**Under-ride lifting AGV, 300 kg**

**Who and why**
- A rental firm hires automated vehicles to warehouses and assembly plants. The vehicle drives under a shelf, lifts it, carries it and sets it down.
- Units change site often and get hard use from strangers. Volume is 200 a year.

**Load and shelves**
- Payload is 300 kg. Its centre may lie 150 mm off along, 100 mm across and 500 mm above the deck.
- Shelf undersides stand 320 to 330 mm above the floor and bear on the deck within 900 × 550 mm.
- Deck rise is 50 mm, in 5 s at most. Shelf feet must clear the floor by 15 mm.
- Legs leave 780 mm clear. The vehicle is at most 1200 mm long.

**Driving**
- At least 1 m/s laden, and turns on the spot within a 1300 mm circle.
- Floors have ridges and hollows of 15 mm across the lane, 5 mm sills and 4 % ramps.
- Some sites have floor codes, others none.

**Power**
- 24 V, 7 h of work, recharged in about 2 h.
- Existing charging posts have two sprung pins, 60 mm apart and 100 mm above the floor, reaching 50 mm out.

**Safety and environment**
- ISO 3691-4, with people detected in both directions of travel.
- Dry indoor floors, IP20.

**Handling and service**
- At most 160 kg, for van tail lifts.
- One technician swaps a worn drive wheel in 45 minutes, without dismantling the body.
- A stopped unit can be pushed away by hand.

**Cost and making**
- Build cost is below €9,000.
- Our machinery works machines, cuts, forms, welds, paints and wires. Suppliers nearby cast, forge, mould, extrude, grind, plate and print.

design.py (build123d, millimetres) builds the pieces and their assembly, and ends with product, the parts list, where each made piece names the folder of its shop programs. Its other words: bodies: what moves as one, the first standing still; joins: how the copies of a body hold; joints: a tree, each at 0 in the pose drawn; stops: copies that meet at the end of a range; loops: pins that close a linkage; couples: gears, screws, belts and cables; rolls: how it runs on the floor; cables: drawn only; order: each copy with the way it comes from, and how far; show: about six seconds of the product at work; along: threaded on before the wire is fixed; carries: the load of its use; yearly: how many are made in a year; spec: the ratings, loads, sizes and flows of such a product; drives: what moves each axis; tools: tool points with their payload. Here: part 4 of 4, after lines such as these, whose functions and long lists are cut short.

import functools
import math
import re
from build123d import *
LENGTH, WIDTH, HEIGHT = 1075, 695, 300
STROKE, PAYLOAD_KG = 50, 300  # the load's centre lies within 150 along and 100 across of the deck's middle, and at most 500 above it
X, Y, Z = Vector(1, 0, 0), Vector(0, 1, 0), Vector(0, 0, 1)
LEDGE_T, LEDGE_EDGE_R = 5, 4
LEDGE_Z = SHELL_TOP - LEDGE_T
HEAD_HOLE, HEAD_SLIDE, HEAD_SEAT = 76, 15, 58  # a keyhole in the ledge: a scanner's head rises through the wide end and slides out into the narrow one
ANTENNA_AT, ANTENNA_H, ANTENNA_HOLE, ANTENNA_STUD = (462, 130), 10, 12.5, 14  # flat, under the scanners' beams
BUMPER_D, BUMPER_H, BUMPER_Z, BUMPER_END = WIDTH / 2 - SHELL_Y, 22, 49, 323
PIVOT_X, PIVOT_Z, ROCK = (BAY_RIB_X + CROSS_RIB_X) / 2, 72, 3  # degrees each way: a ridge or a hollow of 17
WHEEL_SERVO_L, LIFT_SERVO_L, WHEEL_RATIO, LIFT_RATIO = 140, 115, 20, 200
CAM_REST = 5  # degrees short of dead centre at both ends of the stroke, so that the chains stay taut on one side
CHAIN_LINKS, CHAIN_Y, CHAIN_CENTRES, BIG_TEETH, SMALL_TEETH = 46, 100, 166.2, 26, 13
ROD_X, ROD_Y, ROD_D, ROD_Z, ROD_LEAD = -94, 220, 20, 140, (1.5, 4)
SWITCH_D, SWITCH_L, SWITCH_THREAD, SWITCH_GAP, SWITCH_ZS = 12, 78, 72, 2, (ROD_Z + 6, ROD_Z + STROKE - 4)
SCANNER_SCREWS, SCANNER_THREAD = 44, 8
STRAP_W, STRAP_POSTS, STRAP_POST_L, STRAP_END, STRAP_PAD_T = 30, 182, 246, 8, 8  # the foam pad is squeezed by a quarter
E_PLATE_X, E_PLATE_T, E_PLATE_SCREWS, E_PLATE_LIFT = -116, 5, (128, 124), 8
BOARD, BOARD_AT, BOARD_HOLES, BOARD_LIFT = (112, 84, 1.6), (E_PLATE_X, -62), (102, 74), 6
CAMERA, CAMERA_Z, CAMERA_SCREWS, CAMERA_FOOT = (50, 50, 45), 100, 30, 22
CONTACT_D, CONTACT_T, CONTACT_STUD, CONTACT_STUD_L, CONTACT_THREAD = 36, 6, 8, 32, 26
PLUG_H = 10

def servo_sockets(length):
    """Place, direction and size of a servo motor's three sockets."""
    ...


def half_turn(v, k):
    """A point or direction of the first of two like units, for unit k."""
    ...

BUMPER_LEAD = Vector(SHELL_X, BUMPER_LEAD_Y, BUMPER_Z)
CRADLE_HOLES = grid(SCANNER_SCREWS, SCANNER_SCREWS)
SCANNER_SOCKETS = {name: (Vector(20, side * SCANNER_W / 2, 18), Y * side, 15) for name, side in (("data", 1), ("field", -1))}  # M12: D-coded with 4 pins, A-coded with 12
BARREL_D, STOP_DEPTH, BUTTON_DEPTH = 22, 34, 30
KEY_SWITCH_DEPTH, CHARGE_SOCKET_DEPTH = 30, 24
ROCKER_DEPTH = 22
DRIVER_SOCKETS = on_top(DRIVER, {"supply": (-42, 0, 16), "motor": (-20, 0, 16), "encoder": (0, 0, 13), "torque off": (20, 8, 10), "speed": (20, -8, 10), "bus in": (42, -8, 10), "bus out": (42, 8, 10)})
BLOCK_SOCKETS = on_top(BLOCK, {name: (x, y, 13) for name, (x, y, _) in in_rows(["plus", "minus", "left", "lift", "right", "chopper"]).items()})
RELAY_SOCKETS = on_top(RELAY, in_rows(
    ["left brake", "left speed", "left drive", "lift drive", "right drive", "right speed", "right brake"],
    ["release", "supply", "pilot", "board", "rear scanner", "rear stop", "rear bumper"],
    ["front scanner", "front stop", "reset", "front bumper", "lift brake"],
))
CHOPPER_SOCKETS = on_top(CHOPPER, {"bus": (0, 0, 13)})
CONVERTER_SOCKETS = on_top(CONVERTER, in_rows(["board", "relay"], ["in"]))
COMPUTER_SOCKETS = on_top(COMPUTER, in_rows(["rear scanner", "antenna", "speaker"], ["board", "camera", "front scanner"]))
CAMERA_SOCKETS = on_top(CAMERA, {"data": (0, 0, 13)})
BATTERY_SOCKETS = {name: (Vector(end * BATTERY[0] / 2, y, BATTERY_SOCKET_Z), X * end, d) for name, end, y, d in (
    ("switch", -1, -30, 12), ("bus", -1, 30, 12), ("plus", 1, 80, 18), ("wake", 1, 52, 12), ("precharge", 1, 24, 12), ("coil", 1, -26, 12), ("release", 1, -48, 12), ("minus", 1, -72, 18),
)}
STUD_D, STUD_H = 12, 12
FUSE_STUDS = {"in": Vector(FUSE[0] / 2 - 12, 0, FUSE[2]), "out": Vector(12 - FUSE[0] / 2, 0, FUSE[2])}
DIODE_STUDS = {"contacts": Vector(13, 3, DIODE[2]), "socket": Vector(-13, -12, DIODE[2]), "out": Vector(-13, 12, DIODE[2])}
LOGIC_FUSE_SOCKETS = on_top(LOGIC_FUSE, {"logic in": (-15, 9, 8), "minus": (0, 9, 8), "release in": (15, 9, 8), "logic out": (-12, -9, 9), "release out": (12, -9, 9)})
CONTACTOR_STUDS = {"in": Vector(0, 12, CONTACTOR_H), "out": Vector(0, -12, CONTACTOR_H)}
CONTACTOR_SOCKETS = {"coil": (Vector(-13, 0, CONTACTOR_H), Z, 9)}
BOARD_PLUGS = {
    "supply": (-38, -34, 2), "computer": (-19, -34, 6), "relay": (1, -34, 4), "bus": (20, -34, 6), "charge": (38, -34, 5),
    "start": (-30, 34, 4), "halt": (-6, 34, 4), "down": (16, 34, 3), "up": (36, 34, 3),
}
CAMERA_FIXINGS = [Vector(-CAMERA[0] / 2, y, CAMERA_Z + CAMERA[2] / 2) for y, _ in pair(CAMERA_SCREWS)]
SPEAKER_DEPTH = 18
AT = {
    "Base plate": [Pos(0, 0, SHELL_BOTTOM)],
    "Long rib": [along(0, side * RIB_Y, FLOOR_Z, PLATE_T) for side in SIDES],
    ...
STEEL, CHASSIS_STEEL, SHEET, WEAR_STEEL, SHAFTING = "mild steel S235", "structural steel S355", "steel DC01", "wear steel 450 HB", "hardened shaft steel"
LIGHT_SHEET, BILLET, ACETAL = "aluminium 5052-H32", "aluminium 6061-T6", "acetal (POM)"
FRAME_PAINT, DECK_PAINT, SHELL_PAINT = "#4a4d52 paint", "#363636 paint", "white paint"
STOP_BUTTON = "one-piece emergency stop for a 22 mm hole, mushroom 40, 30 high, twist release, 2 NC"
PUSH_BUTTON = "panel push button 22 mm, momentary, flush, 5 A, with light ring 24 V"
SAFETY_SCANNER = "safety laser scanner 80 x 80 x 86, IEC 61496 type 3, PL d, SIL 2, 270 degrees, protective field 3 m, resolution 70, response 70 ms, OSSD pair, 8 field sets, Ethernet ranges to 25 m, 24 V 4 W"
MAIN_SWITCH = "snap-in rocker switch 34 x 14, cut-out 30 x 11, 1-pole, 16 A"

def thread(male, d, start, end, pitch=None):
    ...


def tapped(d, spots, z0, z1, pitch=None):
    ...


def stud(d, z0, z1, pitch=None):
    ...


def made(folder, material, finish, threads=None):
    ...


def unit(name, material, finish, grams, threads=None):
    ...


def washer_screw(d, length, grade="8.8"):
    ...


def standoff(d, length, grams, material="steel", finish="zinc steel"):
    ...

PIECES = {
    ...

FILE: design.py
    "Outrigger": made("outrigger", STEEL, DECK_PAINT),
    "Corner plate": made("corner_plate", STEEL, DECK_PAINT),
    "Yoke screw": washer_screw(6, 12),
    "Deck sheet": made("deck_sheet", BILLET, "#d9d9d9 anodised aluminium"),
    "Deck screw": {"bought": "ISO7380 M6x12", "finish": "stainless steel"},
    "Shell wall": made("shell_wall", LIGHT_SHEET, SHELL_PAINT),
    "Shell ledge": made("shell_ledge", LIGHT_SHEET, SHELL_PAINT),
    "Clinch nut": {"bought": "CLINCH M4"},
    "Bumper rail": made("bumper_rail", "aluminium 6063-T6", "aluminium"),
    "Bumper screw": {"bought": "ISO7380 M4x6"},
    "Bumper strip": unit("safety edge 22 x 17.5, EPDM contact strip with 8.2 kohm end resistor", "rubber EPDM", "#303030 rubber", 300),
    "Rear bumper strip": unit("safety edge 22 x 17.5, 35 deep across the back, EPDM contact strip with 8.2 kohm end resistor", "rubber EPDM", "#303030 rubber", 420),
    "Stop body": unit(STOP_BUTTON, "pa6", "white plastic", 30, stud(BARREL_D, 0, -14, 1)),
    "Stop head": unit(STOP_BUTTON, "pa6", "#d8232e plastic", 14),
    "Button body": unit(PUSH_BUTTON, "stainless steel 304", "stainless steel", 32, stud(BARREL_D, 0, -16, 1)),
    "Green lens": unit(PUSH_BUTTON, "PC", "#4f9a58 plastic", 0.3),
    "Blue lens": unit(PUSH_BUTTON, "PC", "#3c78c0 plastic", 0.3),
    "Red lens": unit(PUSH_BUTTON, "PC", "#c8505a plastic", 0.3),
    "Release switch": unit("key switch 22 mm, two positions, 3 changeover contacts, 24 V 5 A", "nickel brass", "nickel", 55, stud(BARREL_D, 0, -14, 1)),
    "Charge socket": unit("charging socket for a 22 mm hole, two poles of 30 A and two pairs of pilot contacts, keyed and touch-proof, with cap", "pa6", "black plastic", 25, stud(BARREL_D, 0, -14, 1)),
    "Panel nut": unit("panel nut M22 x 1", "nickel brass", "nickel", 4, tapped(BARREL_D, [(0, 0)], 3, 0, 1)),
    "Main switch body": unit(MAIN_SWITCH, "pa6", "black plastic", 7),
    "Main switch rocker": unit(MAIN_SWITCH, "pa6", "#383838 plastic", 1.2),
    "Scanner bracket": made("scanner_bracket", BILLET, "black anodised aluminium"),
    "Scanner dowel": {"bought": "ISO2338 4x12"},
    "Scanner": unit(SAFETY_SCANNER, "aluminium", "#484848 paint", 500, tapped(4, CRADLE_HOLES, 0, SCANNER_THREAD)),
    "Scanner screw": {"bought": "ISO10642 M4x12", "finish": "blackened steel"},
    "Scanner bracket screw": {"bought": "ISO10642 M4x12", "finish": "blackened steel"},
    "Antenna": unit("flat puck antenna 2.4 and 5 GHz, M12 stud", "ABS", "black plastic", 30, stud(12, 0, -ANTENNA_STUD)),
    "Antenna nut": {"bought": "ISO4035 M12"},
    "Charging block": made("charging_block", ACETAL, "black plastic"),
    "Charging block screw": {"bought": "ISO4762 M4x14"},
    "Charging contact": made("charging_contact", "copper", "silver", stud(CONTACT_STUD, CONTACT_THREAD - CONTACT_STUD_L, -CONTACT_STUD_L)),
    "Contact nut": {"bought": "ISO4032 M8"},
    "Ledge screw": {"bought": "ISO10642 M4x10", "finish": "blackened steel"},
    "Side screw": {"bought": "ISO7380 M4x8", "finish": "blackened steel"},
    "Top cover": made("top_cover", LIGHT_SHEET, SHELL_PAINT),
    "Cover nut": {"bought": "CLINCH M4"},
    "Cover screw": {"bought": "ISO7380 M4x6"},
    "Motor lid": made("motor_lid", LIGHT_SHEET, SHELL_PAINT),
    "Service lid": made("service_lid", LIGHT_SHEET, SHELL_PAINT),
    "Battery lid": made("battery_lid", LIGHT_SHEET, SHELL_PAINT),
    "Fuse lid": made("fuse_lid", LIGHT_SHEET, SHELL_PAINT),
    "Lid screw": {"bought": "ISO7380 M4x8"},
    "Plate standoff": standoff(4, E_PLATE_LIFT, 2.5),
    "Electronics plate": made("electronics_plate", LIGHT_SHEET, "aluminium"),
    "Plate screw": {"bought": "ISO4762 M4x10"},
    "Servo driver": unit("servo driver 24 V, 25 A, 60 A peak, CANopen, encoder output, quick-stop input and two-channel safe torque off", "aluminium", "black paint", 320),
    "Distribution block": unit("two-pole distribution block 100 A, with four fused ways of 30 A", "PA6 V0", "grey plastic", 230),
    "Safety relay": unit("two-channel safety controller, PL d, 24 V 6 W, speed, direction and ramp monitor for two encoders, two scanner ports with OSSD pair and field selection, monitored reset, three torque-off and three brake outputs", "PA6 V0", "yellow plastic", 450),
    "Brake chopper": unit("brake chopper for 24 V, cuts in at 30.5 V, with 1 ohm resistor, 600 J a stop", "aluminium", "aluminium", 210),
    "Converter": unit("isolated DC-DC converter, 18 to 36 V in, 24 V 4 A out", "aluminium", "aluminium", 160),
    "Module screw": {"bought": "ISO4762 M4x8"},
    "Computer": unit("fanless navigation computer with gyro, Wi-Fi, CAN and voice output, 24 V 15 W", "aluminium", "#35506e paint", 420),
    "Board standoff": standoff(3, BOARD_LIFT, 1.2, "brass", "brass"),
    "IO board": made("io_board", "FR4", "green plastic"),
    "Board screw": {"bought": "ISO4762 M3x5"},
    "Fuse holder": unit("bolt-down fuse holder with 80 A 32 V fuse", "PBT-GF30 V0", "black plastic", 110),
    "Charge fuse holder": unit("bolt-down fuse holder with 40 A 32 V fuse", "PBT-GF30 V0", "black plastic", 110),
    "Logic fuse holder": unit("two-way blade fuse holder with minus terminal, 10 A and 3 A 32 V fuses", "PBT-GF30 V0", "black plastic", 50),
    "Minus bar": unit("insulated busbar with two studs, 150 A", "PBT-GF30 V0", "black plastic", 100),
    "Charge diode": unit("ideal-diode module with two inputs, 60 V 50 A, 3 W at 30 A", "aluminium", "black paint", 160),
    "Contactor": unit("sealed DC contactor 100 A, coil 24 V 3 W, mirror contact", "PBT-GF30 V0", "black plastic", 180),
    "Floor screw": {"bought": "ISO4762 M4x8"},
    "Battery tray": made("battery_tray", SHEET, "zinc steel"),
    "Battery": unit("LiFePO4 battery 24 V 50 Ah, with protection board, contactor and precharge outputs, auxiliary output of 3 A with undervoltage cut-off, wake inputs, thermistors and CAN", "steel case", "#2b4a7a paint", 12000),
    "Strap post": standoff(4, STRAP_POST_L, 105),
    "Strap pad": made("strap_pad", "foam", "black rubber"),
    "Battery strap": made("battery_strap", CHASSIS_STEEL, "zinc steel"),
    "Strap screw": {"bought": "ISO7380 M4x10"},
    "Camera bracket": made("camera_bracket", SHEET, "zinc steel"),
    "Camera": unit("floor code camera with ring light, Ethernet, 24 V 5 W", "aluminium", "black paint", 190, [thread(False, 4, at - Z * CAMERA_Z, at - Z * CAMERA_Z + X * 8) for at in CAMERA_FIXINGS]),
    "Camera screw": {"bought": "ISO4762 M4x8"},
    "Speaker bracket": made("speaker_bracket", SHEET, "zinc steel"),
    "Speaker nut": {"bought": "CLINCH M3"},
    "Speaker": unit("loudspeaker 40 x 40 x 18, 8 ohm, 3 W", "steel", "black paint", 45),
    "Speaker screw": {"bought": "ISO7380 M3x6"},
    "Bracket screw": {"bought": "ISO4762 M4x6"},
    "Cable tray": made("cable_tray", LIGHT_SHEET, "aluminium"),
    "Tray screw": {"bought": "ISO7380 M4x6"},
}


def every(*names):
    return [f"{name}-{k + 1}" for name in names for k in range(len(AT[name]))]


def share(k, parts, *names):
    """The copies that belong to the k-th of several like units."""
    return [copy for name in names for copy in every(name)[k * len(AT[name]) // parts : (k + 1) * len(AT[name]) // parts]]


def place_of(copy):
    name, _, number = copy.rpartition("-")
    return AT[name][int(number) - 1]


def z_of(copy):
    return Vector(*(round(v, 6) for v in Plane(place_of(copy)).z_dir))


def hinge(name, on, moves, copy, **more):
    """A hinge about a copy's own z axis."""
    return {"name": name, "type": "hinge", "on": on, "moves": moves, "at": place_of(copy).position, "axis": z_of(copy)} | more


# ---------------------------------------------------------------- bodies, joints and drives

SIDE_NAMES, END_NAMES = ("right", "left"), ("rear", "front")
CAM_SWEEP = 180 - 2 * CAM_REST
REAR_CASTERS = (3, 2)  # those on the right and the left rocker, counted from 0
CASTER_SET = ("Caster top", "Caster fork", "Caster wheels")
DECK_FRAME = every("Deck rim", "Long tube", "Cross tube", "Outrigger", "Corner plate", "Guide socket")
BODIES = {"chassis": [], "deck": DECK_FRAME + every("Yoke", "Yoke pin", "Guide rod", "Yoke screw", "Deck sheet", "Deck screw")}
JOINTS = [{"name": "lift", "type": "slide", "on": "chassis", "moves": "deck", "at": [ROD_X, 0, LEDGE_Z], "axis": Z, "range": [0, STROKE]}]
COUPLES, LOOPS, DRIVES, TRAVEL_STOPS = [], [], [], []
WHEEL_TORQUE, LIFT_TORQUE = 1.27 * WHEEL_RATIO * 0.94, 0.64 * LIFT_RATIO * 0.85 * BIG_TEETH / SMALL_TEETH * 0.97
WHEEL_LIMIT = 1.4 * WHEEL_RATIO * 0.94  # the drivers hold the wheel motors to 1.4 N m, so that no stop tips a high load

for k, side in enumerate(SIDE_NAMES):
    n, rocker, wheel, rotor = k + 1, f"{side} rocker", f"{side} wheel", f"{side} wheel rotor"
    BODIES[rocker] = share(k, 2, "Rocker beam", "Rocker foot", "Rocker boss", "Pivot bush", "Wheel reducer case", "Reducer screw", "Wheel motor case", "Wheel motor screw") + share(REAR_CASTERS[k], 4, "Caster top", "Caster screw")
    BODIES[wheel] = share(k, 2, "Wheel hub", "Wheel tread", "Wheel screw", "Wheel reducer output")
    BODIES[rotor] = share(k, 2, "Wheel motor rotor", "Wheel reducer input")
    JOINTS += [
        hinge(rocker, "chassis", rocker, f"Pivot pin-{n}", range=[-ROCK, ROCK], holds_by="load"),  # the floor sets it
        hinge(wheel, rocker, wheel, f"Wheel hub-{n}", axis=-Y),
        hinge(rotor, rocker, rotor, f"Wheel motor rotor-{n}", axis=-Y),
    ]
    COUPLES.append({"follows": rotor, "drive": wheel, "ratio": WHEEL_RATIO, "between": [f"Wheel reducer input-{n}", f"Wheel reducer output-{n}"], "unit": True})
    DRIVES.append({"joint": wheel, "by": [f"Wheel motor case-{n}", f"Wheel motor rotor-{n}"], "rated": round(WHEEL_TORQUE), "peak": round(WHEEL_LIMIT), "speed": 764, "brake": True})  # 1.2 m/s
    TRAVEL_STOPS += [{"joint": rocker, "at": at, "between": [f"Rocker beam-{n}", stop]} for at, stop in ((-ROCK, f"Buffer-{n + 2}"), (ROCK, f"Buffer-{n}"))]

for k, end in enumerate(END_NAMES):
    cam = f"{end} camshaft"
    BODIES[cam] = share(k, 2, "Camshaft", "Tie key", "Tie sprocket", "Tie set screw", "Pillow inner ring", "Pillow set screw", "Cam key", "Eccentric", "Cam inner ring", "Cam circlip", "Shaft circlip")
    JOINTS.append(hinge(cam, "chassis", cam, f"Camshaft-{k + 1}", axis=-Y, range=[0, CAM_SWEEP]))
    LOOPS.append({"between": ["deck", f"{end} cam ring 1"], "type": "slot", "along": X, "at": place_of(f"Cam tyre-{2 * k + 1}").position, "axis": -Y})
    for j in (0, 1):
        ring = f"{end} cam ring {j + 1}"
        BODIES[ring] = share(2 * k + j, 4, "Cam outer ring", "Cam tyre", "Tyre snap ring")
        JOINTS.append(hinge(ring, cam, ring, BODIES[ring][0]))

# One motor turns the front camshaft, and the long chain ties the rear one to it
BODIES["front camshaft"] += every("Sprocket key", "Large sprocket", "Sprocket set screw")
BODIES |= {"lift pinion": every("Lift reducer output", "Small sprocket", "Pinion set screw"), "lift rotor": every("Lift motor rotor", "Lift reducer input")}
JOINTS += [hinge("lift pinion", "chassis", "lift pinion", "Small sprocket-1", axis=-Y), hinge("lift rotor", "chassis", "lift rotor", "Lift motor rotor-1")]
COUPLES += [
    {"follows": "rear camshaft", "drive": "front camshaft", "ratio": 1, "between": every("Tie sprocket"), "belt": "Tie chain-1"},
    {"follows": "lift pinion", "drive": "front camshaft", "ratio": BIG_TEETH / SMALL_TEETH, "between": ["Small sprocket-1", "Large sprocket-1"], "belt": "Chain-1"},
    {"follows": "lift rotor", "drive": "lift pinion", "ratio": LIFT_RATIO, "between": ["Lift reducer input-1", "Lift reducer output-1"], "unit": True},
]
DRIVES.append({"joint": "front camshaft", "by": ["Lift motor case-1", "Lift motor rotor-1"], "rated": int(LIFT_TORQUE), "peak": int(LIFT_TORQUE), "speed": 45, "brake": True})  # its driver allows no more, so that a jam can't overload the reducer's shaft

for k in range(4):
    fork, wheels = f"caster {k + 1} swivel", f"caster {k + 1} wheels"
    carrier = f"{SIDE_NAMES[REAR_CASTERS.index(k)]} rocker" if k in REAR_CASTERS else "chassis"
    BODIES |= {fork: [f"Caster fork-{k + 1}"], wheels: [f"Caster wheels-{k + 1}"]}
    JOINTS += [hinge(fork, carrier, fork, f"Caster fork-{k + 1}"), hinge(wheels, fork, wheels, f"Caster wheels-{k + 1}")]

# ---------------------------------------------------------------- joins


def joined(how, firsts, seconds):
    """Each of the first copies with its share of the second ones."""
    return [[copy, seconds[k * len(seconds) // len(firsts)], how] for k, copy in enumerate(firsts)]


# Plain screws and set screws of drive units and lift go in with medium threadlocker, which no join lists
JOINS = [
    # MIG fillet welds in chassis, rockers and deck frame, TIG in the shell
    *joined("weld", every("Long rib", "Cross rib", "Rear rib", "Bay rib", "Pivot rib", "Side rail", "Mounting pad", "Rear panel"), every("Base plate")),
    *([rib, long, "weld"] for rib in every("Cross rib", "Rear rib") for long in every("Long rib", "Side rail")),
    *([rib, "Rear panel-1", "weld"] for rib in every("Long rib")),
    *(join for name in ("Long rib", "Side rail", "Arch roof") for join in joined("weld", every("Bay rib"), every(name))),
    *joined("weld", every("Arch roof"), every("Long rib")),
    *joined("weld", every("Pivot rib"), every("Bay rib")),
    *joined("weld", every("Pivot rib"), every("Rear rib")),
    *joined("weld", every("Pivot saddle"), ["Pivot rib-1", "Side rail-1", "Pivot rib-2", "Side rail-2"]),
    *joined("weld", every("Buffer seat"), every("Rear rib")),
    *joined("weld", every("Weld nut"), ["Side rail-2", "Side rail-1"] * 2),
    *joined("weld", every("Bearing pad"), every("Long rib")),
    *(join for name in ("Long rib", "Cross rib", "Side rail") for join in joined("weld", every("Caster plate"), every(name))),
    *joined("weld", every("Rocker boss"), every("Rocker beam")),
    *joined("weld", every("Rocker foot"), every("Rocker beam")),
    *joined("weld", every("Guide socket"), every("Long tube")),
    *joined("weld", every("Corner post"), every("Caster plate")),
    *joined("weld", every("Long tube", "Outrigger", "Corner plate"), every("Deck rim")),
    *([tube, long, "weld"] for tube in every("Cross tube") for long in every("Long tube")),
    *joined("weld", every("Outrigger"), every("Long tube")),
    ["Shell ledge-1", "Shell wall-1", "weld"],
    *joined("press", every("Clinch nut"), every("Shell wall")),
    *joined("press", every("Cover nut"), every("Top cover")),
    *joined("press", every("Speaker nut"), every("Speaker bracket")),
    *joined("press", every("Pad dowel"), every("Bearing pad")),
    *joined("press", every("Pivot bush"), every("Rocker boss")),
    *joined("press", every("Cam tyre"), every("Cam outer ring")),
    *joined("press", every("Yoke pin"), every("Yoke")),
    *joined("press", every("Guide rod"), every("Guide socket")),
    *joined("press", every("Scanner dowel"), every("Scanner bracket")),
    *joined("press", every("Cam inner ring"), every("Eccentric")),
    *joined("overmould", every("Wheel tread"), every("Wheel hub")),
    *joined("snap", every("Rear bumper strip", "Bumper strip"), every("Bumper rail")),
    ["Main switch body-1", "Shell wall-1", "snap"],
    ["Strap pad-1", "Battery strap-1", "glue"],
]

# ---------------------------------------------------------------- order of assembly


def put(copies, way=Z, travel=300):
    return [{"put": copies, "from": Vector(way), "travel": travel}]


def each(copies, way=Z, travel=300):
    return [step for copy in copies for step in put([copy], way, travel)]


def axially(copies, travel=40, sense=1):
    """Screws, nuts and rings, each along its own z axis."""
    ways = {}
    for copy in copies:
        ways.setdefault(tuple(z_of(copy) * sense), []).append(copy)
    return [step for way, these in ways.items() for step in put(these, way, travel)]


def aside(name, steps, way=Z, travel=300):
    """A group that is built on the bench and then fitted."""
    return [{"group": name, "steps": steps}, *put([f"@{name}"], way, travel)]


def first(*copies):
    return [{"put": list(copies)}]


def caster(k):
    return put(share(k, 4, *CASTER_SET), -Z, 120) + axially(share(k, 4, "Caster screw"), 110)


def drive_unit(k):
    """A rocker with its drive and caster goes in from below, the way in which it is taken out."""
    mine, out, side = functools.partial(share, k, 2), half_turn(Y, k), SIDE_NAMES[k]
    steps = first(*mine("Rocker beam")) + put(mine("Rocker boss"), out, 100) + put(mine("Rocker foot"), -Z, 40)
    steps += axially(mine("Pivot bush"), 30) + put(mine("Pivot pin"), out, 120) + axially(mine("Pivot shim"), 30) + axially(mine("Pivot circlip"), 30) + caster(REAR_CASTERS[k])
    steps += put(mine("Wheel reducer case", "Wheel reducer input", "Wheel reducer output"), out, 130) + axially(mine("Reducer screw"))
    steps += put(mine("Wheel motor case", "Wheel motor rotor"), -out, 80) + axially(mine("Wheel motor screw"), 150)
    steps += aside(f"{side} wheel", first(*mine("Wheel hub")) + put(mine("Wheel tread"), out, 60), out, 70) + axially(mine("Wheel screw"))
    return aside(f"{side} drive unit", steps, -Z, 220) + axially(mine("Pivot screw"))


def camshaft(k):
    mine, end = functools.partial(share, k, 2), END_NAMES[k]
    steps = first(*mine("Camshaft")) + axially(mine("Tie key")) + put(mine("Tie sprocket"), Y, 140) + axially(mine("Tie set screw"))
    if end == "front":
        steps += axially(every("Sprocket key")) + put(every("Large sprocket"), -Y, 140) + axially(every("Sprocket set screw"))
    for j in (2 * k, 2 * k + 1):
        one, out = functools.partial(share, j, 4), z_of(f"Eccentric-{j + 1}")
        steps += put(one("Pillow block", "Pillow inner ring"), out, 90) + axially(one("Pillow set screw")) + axially(one("Cam key"))
        ring = aside(f"cam ring {j + 1}", first(*one("Cam tyre")) + put(one("Cam inner ring", "Cam outer ring"), out, 40) + axially(one("Tyre snap ring")), out, 40)
        steps += aside(f"cam {j + 1}", first(*one("Eccentric")) + ring + axially(one("Cam circlip")), out, 40) + axially(one("Shaft circlip"))
        steps += aside(f"yoke {j + 1}", first(*one("Yoke")) + axially(one("Yoke pin")), out, 40)
    # The yokes come to stand between the chassis' ribs, and the pillow blocks against their dowels
    return aside(f"{end} camshaft", steps) + axially(mine("Pillow bolt"))


def scanner_unit(k):
    """Its head rises through the ledge's keyhole and slides outward; then the dowels go in."""
    mine, name = functools.partial(share, k, 2), f"{END_NAMES[1 - k]} scanner"
    steps = first(*mine("Scanner bracket")) + put(mine("Scanner dowel"), Z, 20) + put(mine("Scanner"), Z, 60) + axially(mine("Scanner screw"))
    return [{"group": name, "steps": steps}, {"put": [f"@{name}"], "path": [Z * -LEDGE_T, half_turn(X, k) * HEAD_SLIDE, Z * -260]}]


def tensioner(k):
    mine = functools.partial(share, k, 2)
    steps = first(*mine("Chain tensioner")) + axially(mine("Tensioner screw"), 60) + axially(mine("Tensioner spacer"), 50, -1)
    return aside(f"{END_NAMES[k]} tensioner", steps, -Y, 30) + axially(mine("Tensioner nut"), 20)


CHASSIS_STEPS = first("Base plate-1") + put(every("Mounting pad")) + put(every("Long rib")) + put(every("Cross rib", "Rear rib", "Rear panel")) + put(every("Bay rib")) + put(every("Pivot rib", "Side rail"))
CHASSIS_STEPS += axially(every("Weld nut")) + put(every("Pivot saddle")[::3], Y, 20) + put(every("Pivot saddle")[1:3], -Y, 20) + put(every("Buffer seat"), -Z, 20)
CHASSIS_STEPS += put(every("Bearing pad", "Caster plate")) + put(every("Corner post", "Arch roof")) + put(every("Pad dowel")) + axially(every("Buffer"), 20)
MOTOR_STEPS = first("Motor mount-1") + put(every("Lift reducer case", "Lift reducer input", "Lift reducer output"), Y, 60) + axially(every("Gearhead screw"), 140)
MOTOR_STEPS += put(every("Lift motor case", "Lift motor rotor"), Y, 50) + axially(every("Lift motor screw"), 125) + put(every("Small sprocket"), -Y, 70) + axially(every("Pinion set screw"), 20)

PLATE_STEPS = first("Electronics plate-1") + put(every("Servo driver", "Distribution block"), Z, 100) + axially(every("Module screw"), 100)
PLATE_STEPS += axially(every("Board standoff")) + put(every("IO board"), Z, 100) + axially(every("Board screw"))
SWITCH_STEPS = [step for k in (0, 1) for step in aside(f"lift switch {k + 1}", first(f"Lift switch-{k + 1}") + put([f"Switch nut-{k + 1}"], Y, 20), Y, 80) + put([f"Switch nut-{k + 3}"], -Y, 70)]
CHARGER_STEPS = first("Charging block-1") + axially(every("Charging contact"), 60) + axially(every("Contact nut")[:2]) + axially(every("Contact nut")[2:])
SHELL_STEPS = first("Shell wall-1") + put(every("Shell ledge"), Z, 30) + scanner_unit(0) + scanner_unit(1) + axially(every("Scanner bracket screw"))
SHELL_STEPS += put(every("Antenna"), Z, 30) + axially(every("Antenna nut"), 220) + axially(every("Clinch nut"), 20)
for k, strip in enumerate(every("Rear bumper strip", "Bumper strip")):
    SHELL_STEPS += put(share(k, 2, "Bumper rail"), half_turn(X, k), 200) + axially(share(k, 2, "Bumper screw")) + put([strip], half_turn(X, k), 210)
SHELL_STEPS += put(share(0, 2, "Stop body", "Stop head"), -X, 50)
SHELL_STEPS += [step for k, colour in enumerate(("Green", "Blue", "Red")) for step in put([f"Button body-{k + 1}", f"{colour} lens-1"], -X, 50)] + axially(every("Panel nut")[:4])
SHELL_STEPS += put(every("Main switch body", "Main switch rocker"), -Y, 40)
DECK_STEPS = first("Deck rim-1") + put(every("Long tube"), Z, 50) + put(every("Cross tube", "Outrigger", "Guide socket"), Z, 50) + put(every("Corner plate"), Z, 50) + put(every("Guide rod"), -Z, 40)

ORDER = [
    *CHASSIS_STEPS,
    *caster(0),
    *caster(1),
    *put(every("Battery tray")),
    *tensioner(0),
    *tensioner(1),
    *SWITCH_STEPS,
    *drive_unit(0),
    *drive_unit(1),
    *aside("camera", first("Camera bracket-1") + put(every("Camera"), X, 40) + axially(every("Camera screw"))),
    *aside("speaker", first("Speaker bracket-1") + axially(every("Speaker nut"), 10) + put(every("Speaker"), -X, 30) + axially(every("Speaker screw"))),
    *axially(every("Bracket screw"), 20),
    *axially(every("Strap post"), 280),
    *camshaft(0),
    *camshaft(1),
    *aside("lift motor", MOTOR_STEPS),
    *axially(every("Mount screw"), 20),
    {"put": every("Chain", "Tie chain"), "in_place": "threaded"},
    *put(every("Cable tray"), Z, 100),
    *axially(every("Tray screw"), 20),
    # All electrics stand on one level and go in from above, past the lift
    *axially(every("Plate standoff")),
    *aside("electronics plate", PLATE_STEPS),
    *axially(every("Plate screw")),
    *put(every("Safety relay", "Brake chopper", "Converter", "Computer", "Fuse holder", "Charge fuse holder", "Logic fuse holder", "Minus bar", "Charge diode", "Contactor")),
    *axially(every("Floor screw"), 250),
    *aside("charging block", CHARGER_STEPS, X, 40),
    *axially(every("Charging block screw")),
    *put(every("Release switch", "Charge socket"), X, 50),
    *aside("shell", SHELL_STEPS),
    *axially(every("Ledge screw", "Side screw")),
    *put(share(1, 2, "Stop body", "Stop head"), X, 70),
    {"put": every("Panel nut")[4:], "path": [X * -100, Z * 150]},
    *(step for k, side in enumerate(SIDE_NAMES) for step in aside(f"{side} cover", first(f"Top cover-{k + 1}") + axially(share(k, 2, "Cover nut"), 10), Z, 60)),
    *axially(every("Cover screw")),
    *put(every("Guide bush"), Z, 60),
    *aside("deck frame", DECK_STEPS, Z, 160),
    *axially(every("Yoke screw", "Guide screw"), 70),
    # Battery and lids go in last, through the deck frame, the way in which they are taken out
    *put(every("Battery")),
    *put(every("Battery lid"), Z, 90),
    *aside("battery strap", first("Battery strap-1") + put(every("Strap pad"), -Z, 20), Z, 120),
    *axially(every("Strap screw")),
    {"put": every("Motor lid"), "path": [Z * 6, X * 188, Z * 80]},
    {"put": every("Service lid"), "path": [Z * 6, X * -35, Z * 80]},
    {"put": every("Fuse lid"), "path": [Z * 31, X * 34, Z * 50]},
    *axially(every("Lid screw")),
    *put(every("Deck sheet"), Z, 30),
    *axially(every("Deck screw")),
]

# ---------------------------------------------------------------- cables

BEND_DIAMETERS = 3.5
MAIN_PLUS, MAIN_MINUS = (8, "red rubber"), (8, "black rubber")  # 16 mm2, with ring lugs
CHARGE_PLUS, CHARGE_MINUS, LOGIC_PLUS, LOGIC_MINUS = (6, "red rubber"), (6, "black rubber"), (4, "red rubber"), (4, "black rubber")  # 10 and 2.5 mm2
DRIVER_FEED, MOTOR_LEAD, ENCODER_LEAD = (7, "black rubber"), (7, "orange rubber"), (5, "green rubber")  # 2 x 4; 4 x 2.5; 4 x 2 x 0.14 mm2
CONTROL, DATA, BUS, SIGNAL, SAFETY, THIN = (5, "grey rubber"), (5, "blue rubber"), (4, "violet rubber"), (4, "grey rubber"), (4, "yellow rubber"), (3, "black rubber")
SCANNER_LEAD = (6, "yellow rubber")  # 12 x 0.14 mm2, screened


def terminal(copy, at, way=None, reach=0):
    """Where a cable ends on a piece, and the way in which it leaves; a lug on a stud may point any way."""
    place = place_of(copy)
    return (place * Pos(Vector(at))).position, way and (place * Pos(way)).position - place.position, reach


def socket(copy, sockets, name):
    at, way, _ = sockets[name]
    return terminal(copy, at + way * PLUG_H, way)


def lug(copy, studs, name):
    return terminal(copy, studs[name] + Z * STUD_H / 2, reach=STUD_D / 2)


def back_of(copy, depth, aside=0, up=0):
    return terminal(copy, (aside, up, -depth), -Z)


def board(name):
    return terminal("IO board-1", (*BOARD_PLUGS[name][:2], BOARD[2]), Z)


def cable(kind, start, legs, end, body="chassis"):
    """Straight legs with round bends: "x120" runs on to x = 120, and "x" to the x of the far end. The first bend rides on body."""
    d, finish = kind
    corners = [start[0]]
    for leg in legs.split():
        goal = {axis: float(value) if value else tuple(end[0])["xyz".index(axis)] for axis, value in re.findall(r"([xyz])(-?\d*)", leg)}
        corners.append(Vector(*(goal.get(axis, now) for axis, now in zip("xyz", corners[-1]))))
    ways, r = [(b - a).normalized() for a, b in zip(corners, corners[1:])], BEND_DIAMETERS * d
    points = [(corners[0] + ways[0] * start[2], ways[0])]
    for corner, a, b in zip(corners[1:], ways, ways[1:]):
        half = math.radians(a.get_angle(b)) / 2
        points += [(corner - a * r * math.tan(half), a), (corner + (b - a).normalized() * r * (1 / math.cos(half) - 1), (a + b).normalized()), (corner + b * r * math.tan(half), b)]
    points.append((corners[-1] - ways[-1] * end[2], ways[-1]))
    return {"d": d, "finish": finish, "through": [[body if k < 4 else "chassis", at, way] for k, (at, way) in enumerate(points)]}


battery, block, relay = (functools.partial(socket, *table) for table in (("Battery-1", BATTERY_SOCKETS), ("Distribution block-1", BLOCK_SOCKETS), ("Safety relay-1", RELAY_SOCKETS)))
converter, computer = (functools.partial(socket, *table) for table in (("Converter-1", CONVERTER_SOCKETS), ("Computer-1", COMPUTER_SOCKETS)))
front_scanner, rear_scanner = (functools.partial(socket, copy, SCANNER_SOCKETS) for copy in every("Scanner"))
fuse, charge_fuse, minus, diode = (functools.partial(lug, *table) for table in (("Fuse holder-1", FUSE_STUDS), ("Charge fuse holder-1", FUSE_STUDS), ("Minus bar-1", FUSE_STUDS), ("Charge diode-1", DIODE_STUDS)))
logic_fuse = functools.partial(socket, "Logic fuse holder-1", LOGIC_FUSE_SOCKETS)
main, charging = (functools.partial(lug, copy, CONTACTOR_STUDS) for copy in every("Contactor"))
main_coil, charging_coil = (socket(copy, CONTACTOR_SOCKETS, "coil") for copy in every("Contactor"))
right_driver, lift_driver, left_driver = (functools.partial(socket, copy, DRIVER_SOCKETS) for copy in every("Servo driver"))
right_motor, left_motor = (functools.partial(socket, copy, servo_sockets(WHEEL_SERVO_L)) for copy in every("Wheel motor case"))
lift_motor = functools.partial(socket, "Lift motor case-1", servo_sockets(LIFT_SERVO_L))
BUMPER_SLEEVE = BUMPER_LEAD - Z * BUMPER_Z - X * 4

# Supply rails
#   battery  25.6 V, 50 Ah, through the 80 A fuse and the main contactor, which is the protection board's disconnect for load and charge alike.
#            The rocker switch or the socket's pilot wakes that board, which precharges the drivers and closes it while every cell's voltage and temperature allow
#   drives   24 V, 53 A rated and 57 A at most, through the block's 30 A ways. No stop opens this rail: the drivers keep count and bus, and braking
#            (330 J from full speed, laden) charges the battery, or heats the chopper on the fourth way when the battery is full or cut off
#   logic    24 V, 2.8 A of the converter's 4 A, through a 10 A fuse behind the main contactor, to the safety controller, which feeds brakes and scanners, and to the I/O board,
#            which passes it on to computer, lamps and switches
#   charge   29.2 V, 30 A, from the rear contacts through the charging contactor, or from the socket; each has its own diode, which keeps it dead. Both go on through
#            a 40 A fuse to the load side of the main contactor. The I/O board closes the charging contactor and reads its mirror contact.
#            A plug in the socket wakes the protection board by one pilot pair, and by the other opens the stop circuit, so that the robot can't drive off with it
#   release  24 V, 0.6 A, through a 3 A fuse from the protection board's auxiliary output, which is live with the main contactor open and cuts off before a cell
#            is run down; nothing charges this way. The key switch puts it on both wheel brakes and opens the stop circuit, so that the robot can be pushed
# Loads and inputs
#   wheel motors (21 A, held to 23 A) and lift motor (11 A, held to that): their drivers, MOTOR_LEAD; encoders: ENCODER_LEAD; brakes (0.3 A each): safety controller, SAFETY
#   drivers and battery: CANopen from the computer by way of the I/O board, BUS. After a stop against a sill, the computer backs the robot off 0.3 m
#     and takes a run at 0.5 m/s
#   both safety scanners (0.2 A each): safety controller, SCANNER_LEAD, with 24 V, the OSSD pair and three antivalent pairs that select the field. A person in the field,
#     a fault of the scanner, and a broken or crossed core each trip it
#   both stop buttons, both safety edges, the socket's pilot and the blue reset button: safety controller, two channels, SAFETY. A trip starts the drivers'
#     quick stop (0.6 m/s2: 2 s and 1200 mm from 1.2 m/s). At standstill, after 2.5 s, or as soon as the ramp isn't kept, it opens both torque-off channels of each driver
#     and both poles of each brake, whatever the firmware does
#   both wheel encoders, looped through their drivers: safety controller, ENCODER_LEAD. By speed and direction it picks the protective field of the scanner that leads:
#     1200 wide, and 400, 650, 1050 or 1600 beyond the bumper up to 0.3, 0.6, 0.9 or 1.2 m/s, which covers a laden stop down a slope of 4 %. In bends and spins both scanners watch the sides too.
#     It mutes a field for docking only at 0.07 m/s or less, and trips above that; a safety edge then stops the robot in 8 mm (50 ms and the ramp), and gives 9.5 at least
#   start and halt buttons and both lift switches: I/O board, SIGNAL; the scanners' ranges, for navigation only, and the camera with its supply: computer, DATA; speaker and antenna: computer, THIN
# The wheel motors' leads stand in free bows, which take the 13 mm that a rocker moves them up and down
# The rest of the harness is tied into the trays and into bundles; ties, ring lugs and their boots are not drawn
CABLES = [
    # motors, encoders and brakes
    cable(MOTOR_LEAD, right_motor("power"), "z171 x-88 x-104y x z", right_driver("motor"), "right rocker"),
    cable(ENCODER_LEAD, right_motor("encoder"), "z165 x-24 x-44y x z", right_driver("encoder"), "right rocker"),
    cable(SAFETY, right_motor("brake"), "z150 x-192 z120 y32 x y z", relay("right brake"), "right rocker"),
    cable(MOTOR_LEAD, left_motor("power"), "z171 y x z", left_driver("motor"), "left rocker"),
    cable(ENCODER_LEAD, left_motor("encoder"), "z165 y x z", left_driver("encoder"), "left rocker"),
    cable(SAFETY, left_motor("brake"), "z159 y-14 x y z", relay("left brake"), "left rocker"),
    cable(MOTOR_LEAD, lift_motor("power"), "z222 x y z", lift_driver("motor")),
    cable(ENCODER_LEAD, lift_motor("encoder"), "z219 y x z", lift_driver("encoder")),
    cable(SAFETY, lift_motor("brake"), "z198 x y z", relay("lift brake")),
    # drive rail
    cable(MAIN_PLUS, battery("plus"), "x z", fuse("in")),
    cable(MAIN_PLUS, fuse("out"), "y-16 xy-36 y", main("in")),
    cable(MAIN_PLUS, main("out"), "z224 y-121 x-140 y x z", block("plus")),
    cable(MAIN_MINUS, battery("minus"), "x z", minus("out")),
    cable(MAIN_MINUS, minus("in"), "z224 y-131 x y z", block("minus")),
    cable(DRIVER_FEED, block("left"), "z117 x-208z135 z168 x z", left_driver("supply")),
    cable(DRIVER_FEED, block("lift"), "z168 x-256 y-32 x y z", lift_driver("supply")),
    cable(DRIVER_FEED, block("right"), "z141 yz168 z207 x-148 z162 xz144 z", right_driver("supply")),
    cable(DRIVER_FEED, block("chopper"), "z117 yz141 z177 x z", socket("Brake chopper-1", CHOPPER_SOCKETS, "bus")),
    cable(LOGIC_PLUS, battery("precharge"), "x316 y z x", main("out")),
    # charge rail
    cable(CHARGE_PLUS, back_of("Charging contact-1", CONTACT_STUD_L), "x z144 y16 z y", charging("in")),
    cable(CHARGE_PLUS, charging("out"), "y", diode("contacts")),
    cable(CHARGE_PLUS, diode("out"), "z126 y-30 x y z", charge_fuse("in")),
    cable(CHARGE_PLUS, back_of("Charge socket-1", CHARGE_SOCKET_DEPTH, 5), "x392 y-134 x y-80 z y", diode("socket")),
    cable(CHARGE_PLUS, charge_fuse("out"), "x y", main("out")),
    cable(CHARGE_MINUS, back_of("Charging contact-2", CONTACT_STUD_L), "x436 x416z x372 y x", minus("in")),
    cable(CHARGE_MINUS, back_of("Charge socket-1", CHARGE_SOCKET_DEPTH, -5), "x436 z x376 x352y x", minus("out")),
    cable(SIGNAL, back_of("Charge socket-1", CHARGE_SOCKET_DEPTH, up=-7), "x444 z117 y-126 x396 y z x", battery("wake")),
    cable(SAFETY, back_of("Charge socket-1", CHARGE_SOCKET_DEPTH, up=7), "x360 y-126 z198 x y z", relay("pilot")),
    # logic rail, brake release and coils
    cable(LOGIC_PLUS, main("out"), "y-74 z120 x328 y x z", logic_fuse("logic in")),
    cable(LOGIC_PLUS, battery("release"), "x248 z172 y x z", logic_fuse("release in")),
    cable(LOGIC_MINUS, minus("in"), "y-56 x z120 y z", logic_fuse("minus")),
    cable(CONTROL, logic_fuse("logic out"), "z99 x416 y x z", converter("in")),
    cable(SIGNAL, logic_fuse("release out"), "z x416 x436y x", back_of("Release switch-1", KEY_SWITCH_DEPTH, 5)),
    cable(SAFETY, back_of("Release switch-1", KEY_SWITCH_DEPTH, -5), "x396 z198 x360 y-118 x-208 y x z", relay("release")),
    cable(CONTROL, converter("board"), "z117 x220 y-76 z156 y-132 x y z", board("supply")),
    cable(CONTROL, converter("relay"), "z198 y-132 x-176 z117 y x z", relay("supply")),
    cable(CONTROL, board("computer"), "z210 y-132 x y-92 z159 y z", computer("board")),
    cable(SIGNAL, board("relay"), "z177 y x z", relay("board")),
    cable(SIGNAL, back_of("Main switch body-1", ROCKER_DEPTH), "y-136 z215 x-30 y x-4 x10z x", battery("switch")),
    cable(SIGNAL, battery("coil"), "x y z", main_coil),
    cable(SIGNAL, board("charge"), "z87 y-120z105 z192 x y-84 z163 y z", charging_coil),
    # bus
    cable(BUS, board("bus"), "z147 x-40 y x z", left_driver("bus in")),
    cable(BUS, left_driver("bus out"), "z180 y-22 z147 y z", lift_driver("bus in")),
    cable(BUS, lift_driver("bus out"), "z156 x-8 y18 x-40 y x z", right_driver("bus in")),
    cable(BUS, right_driver("bus out"), "z156 y z x", battery("bus")),
    # safety circuit
    cable(SAFETY, back_of("Stop body-1", STOP_DEPTH), "x-454 y48 z198 x y z", relay("front stop")),
    cable(SAFETY, back_of("Stop body-2", STOP_DEPTH), "x428 z228 y116 x y z", relay("rear stop")),
    cable(SAFETY, terminal("Bumper strip-1", BUMPER_SLEEVE, -X), "x-360 y80 z108 y x z", relay("front bumper")),
    cable(SAFETY, terminal("Rear bumper strip-1", BUMPER_SLEEVE, -X), "x452 y132 z216 x-264 y x z", relay("rear bumper")),
    cable(SCANNER_LEAD, front_scanner("field"), "y-78 x y z", relay("front scanner")),
    cable(SCANNER_LEAD, rear_scanner("field"), "y121 x-356 z123 y x z", relay("rear scanner")),
    cable(ENCODER_LEAD, right_driver("speed"), "z153 x-212 z114 y26 x y z", relay("right speed")),
    cable(ENCODER_LEAD, left_driver("speed"), "z159 x y30 z117 y z", relay("left speed")),
    cable(SAFETY, back_of("Button body-2", BUTTON_DEPTH), "x-444 z87 y46 x z117 y z", relay("reset")),
    cable(SAFETY, relay("right drive"), "z108 x-172 y z150 x z", right_driver("torque off")),
    cable(SAFETY, relay("lift drive"), "z117 x-168 z147 y x z", lift_driver("torque off")),
    cable(SAFETY, relay("left drive"), "z114 x-168 y-42 z147 y x z", left_driver("torque off")),
    # buttons, switches and sensors
    cable(SIGNAL, back_of("Button body-1", BUTTON_DEPTH), "x-432 z87 y52 x-216 y14 x-180 y x z", board("start")),
    cable(SIGNAL, back_of("Button body-3", BUTTON_DEPTH), "x-456 x-440z102 x y z", board("halt")),
    cable(SIGNAL, terminal("Lift switch-1", Z * SWITCH_L, Z), "y-116 xy-104 y z", board("down")),
    cable(SIGNAL, terminal("Lift switch-2", Z * SWITCH_L, Z), "y z99 xz84 z", board("up")),
    cable(DATA, front_scanner("data"), "y110 x z108 yz90 z", computer("front scanner")),
    cable(DATA, rear_scanner("data"), "y-70 z174 x y z", computer("rear scanner")),
    cable(DATA, socket("Camera-1", CAMERA_SOCKETS, "data"), "z222 y112 x y z", computer("camera")),
    cable(THIN, back_of("Speaker-1", SPEAKER_DEPTH), "x-368 y126 z210 x z93 y z", computer("speaker")),
    cable(THIN, back_of("Antenna-1", ANTENNA_STUD), "z93 y x z", computer("antenna")),
]

product = {
    "name": "Flat-top lifting AGV, 300 kg",
    "yearly": 200,
    "pieces": PIECES,
    "bodies": BODIES,
    "joins": JOINS,
    "joints": JOINTS,
    "stops": TRAVEL_STOPS,
    "loops": LOOPS,
    "couples": COUPLES,
    "drives": DRIVES,
    "tools": [{"on": "Deck sheet-1", "at": [0, 0, HEIGHT], "payload_kg": PAYLOAD_KG}],
    "rolls": {"along": -X, "wheels": [*([f"{side} wheel", f"Wheel tread-{k + 1}"] for k, side in enumerate(SIDE_NAMES)), *([f"caster {n} wheels", f"Caster wheels-{n}"] for n in range(1, 5))]},
    "cables": CABLES,
    "order": ORDER,
    "show": [
        {"move": {"roll": 500}, "seconds": 1.5},
        {"move": {"front camshaft": CAM_SWEEP}, "seconds": 2},
        {"move": {"roll": 0}, "seconds": 1.5},
        {"move": {"front camshaft": 0}, "seconds": 2},
    ],
    "carries": [{"on": ["Deck sheet-1"], "newtons": round(PAYLOAD_KG * 9.81)}],
    "spec": {
        "size": [LENGTH, WIDTH, HEIGHT],  # the heads of the deck screws stand 3.3 higher
        "grams": 140000,
        "volts": 24,
        "ip": 20,
        "run_hours": 7,
        "work": [{"drive": "front camshaft", "by": "motor", "out": "lift", "travel": STROKE, "newtons": round(PAYLOAD_KG * 9.81), "rated": 1000 * int(LIFT_TORQUE)}],
    },
}
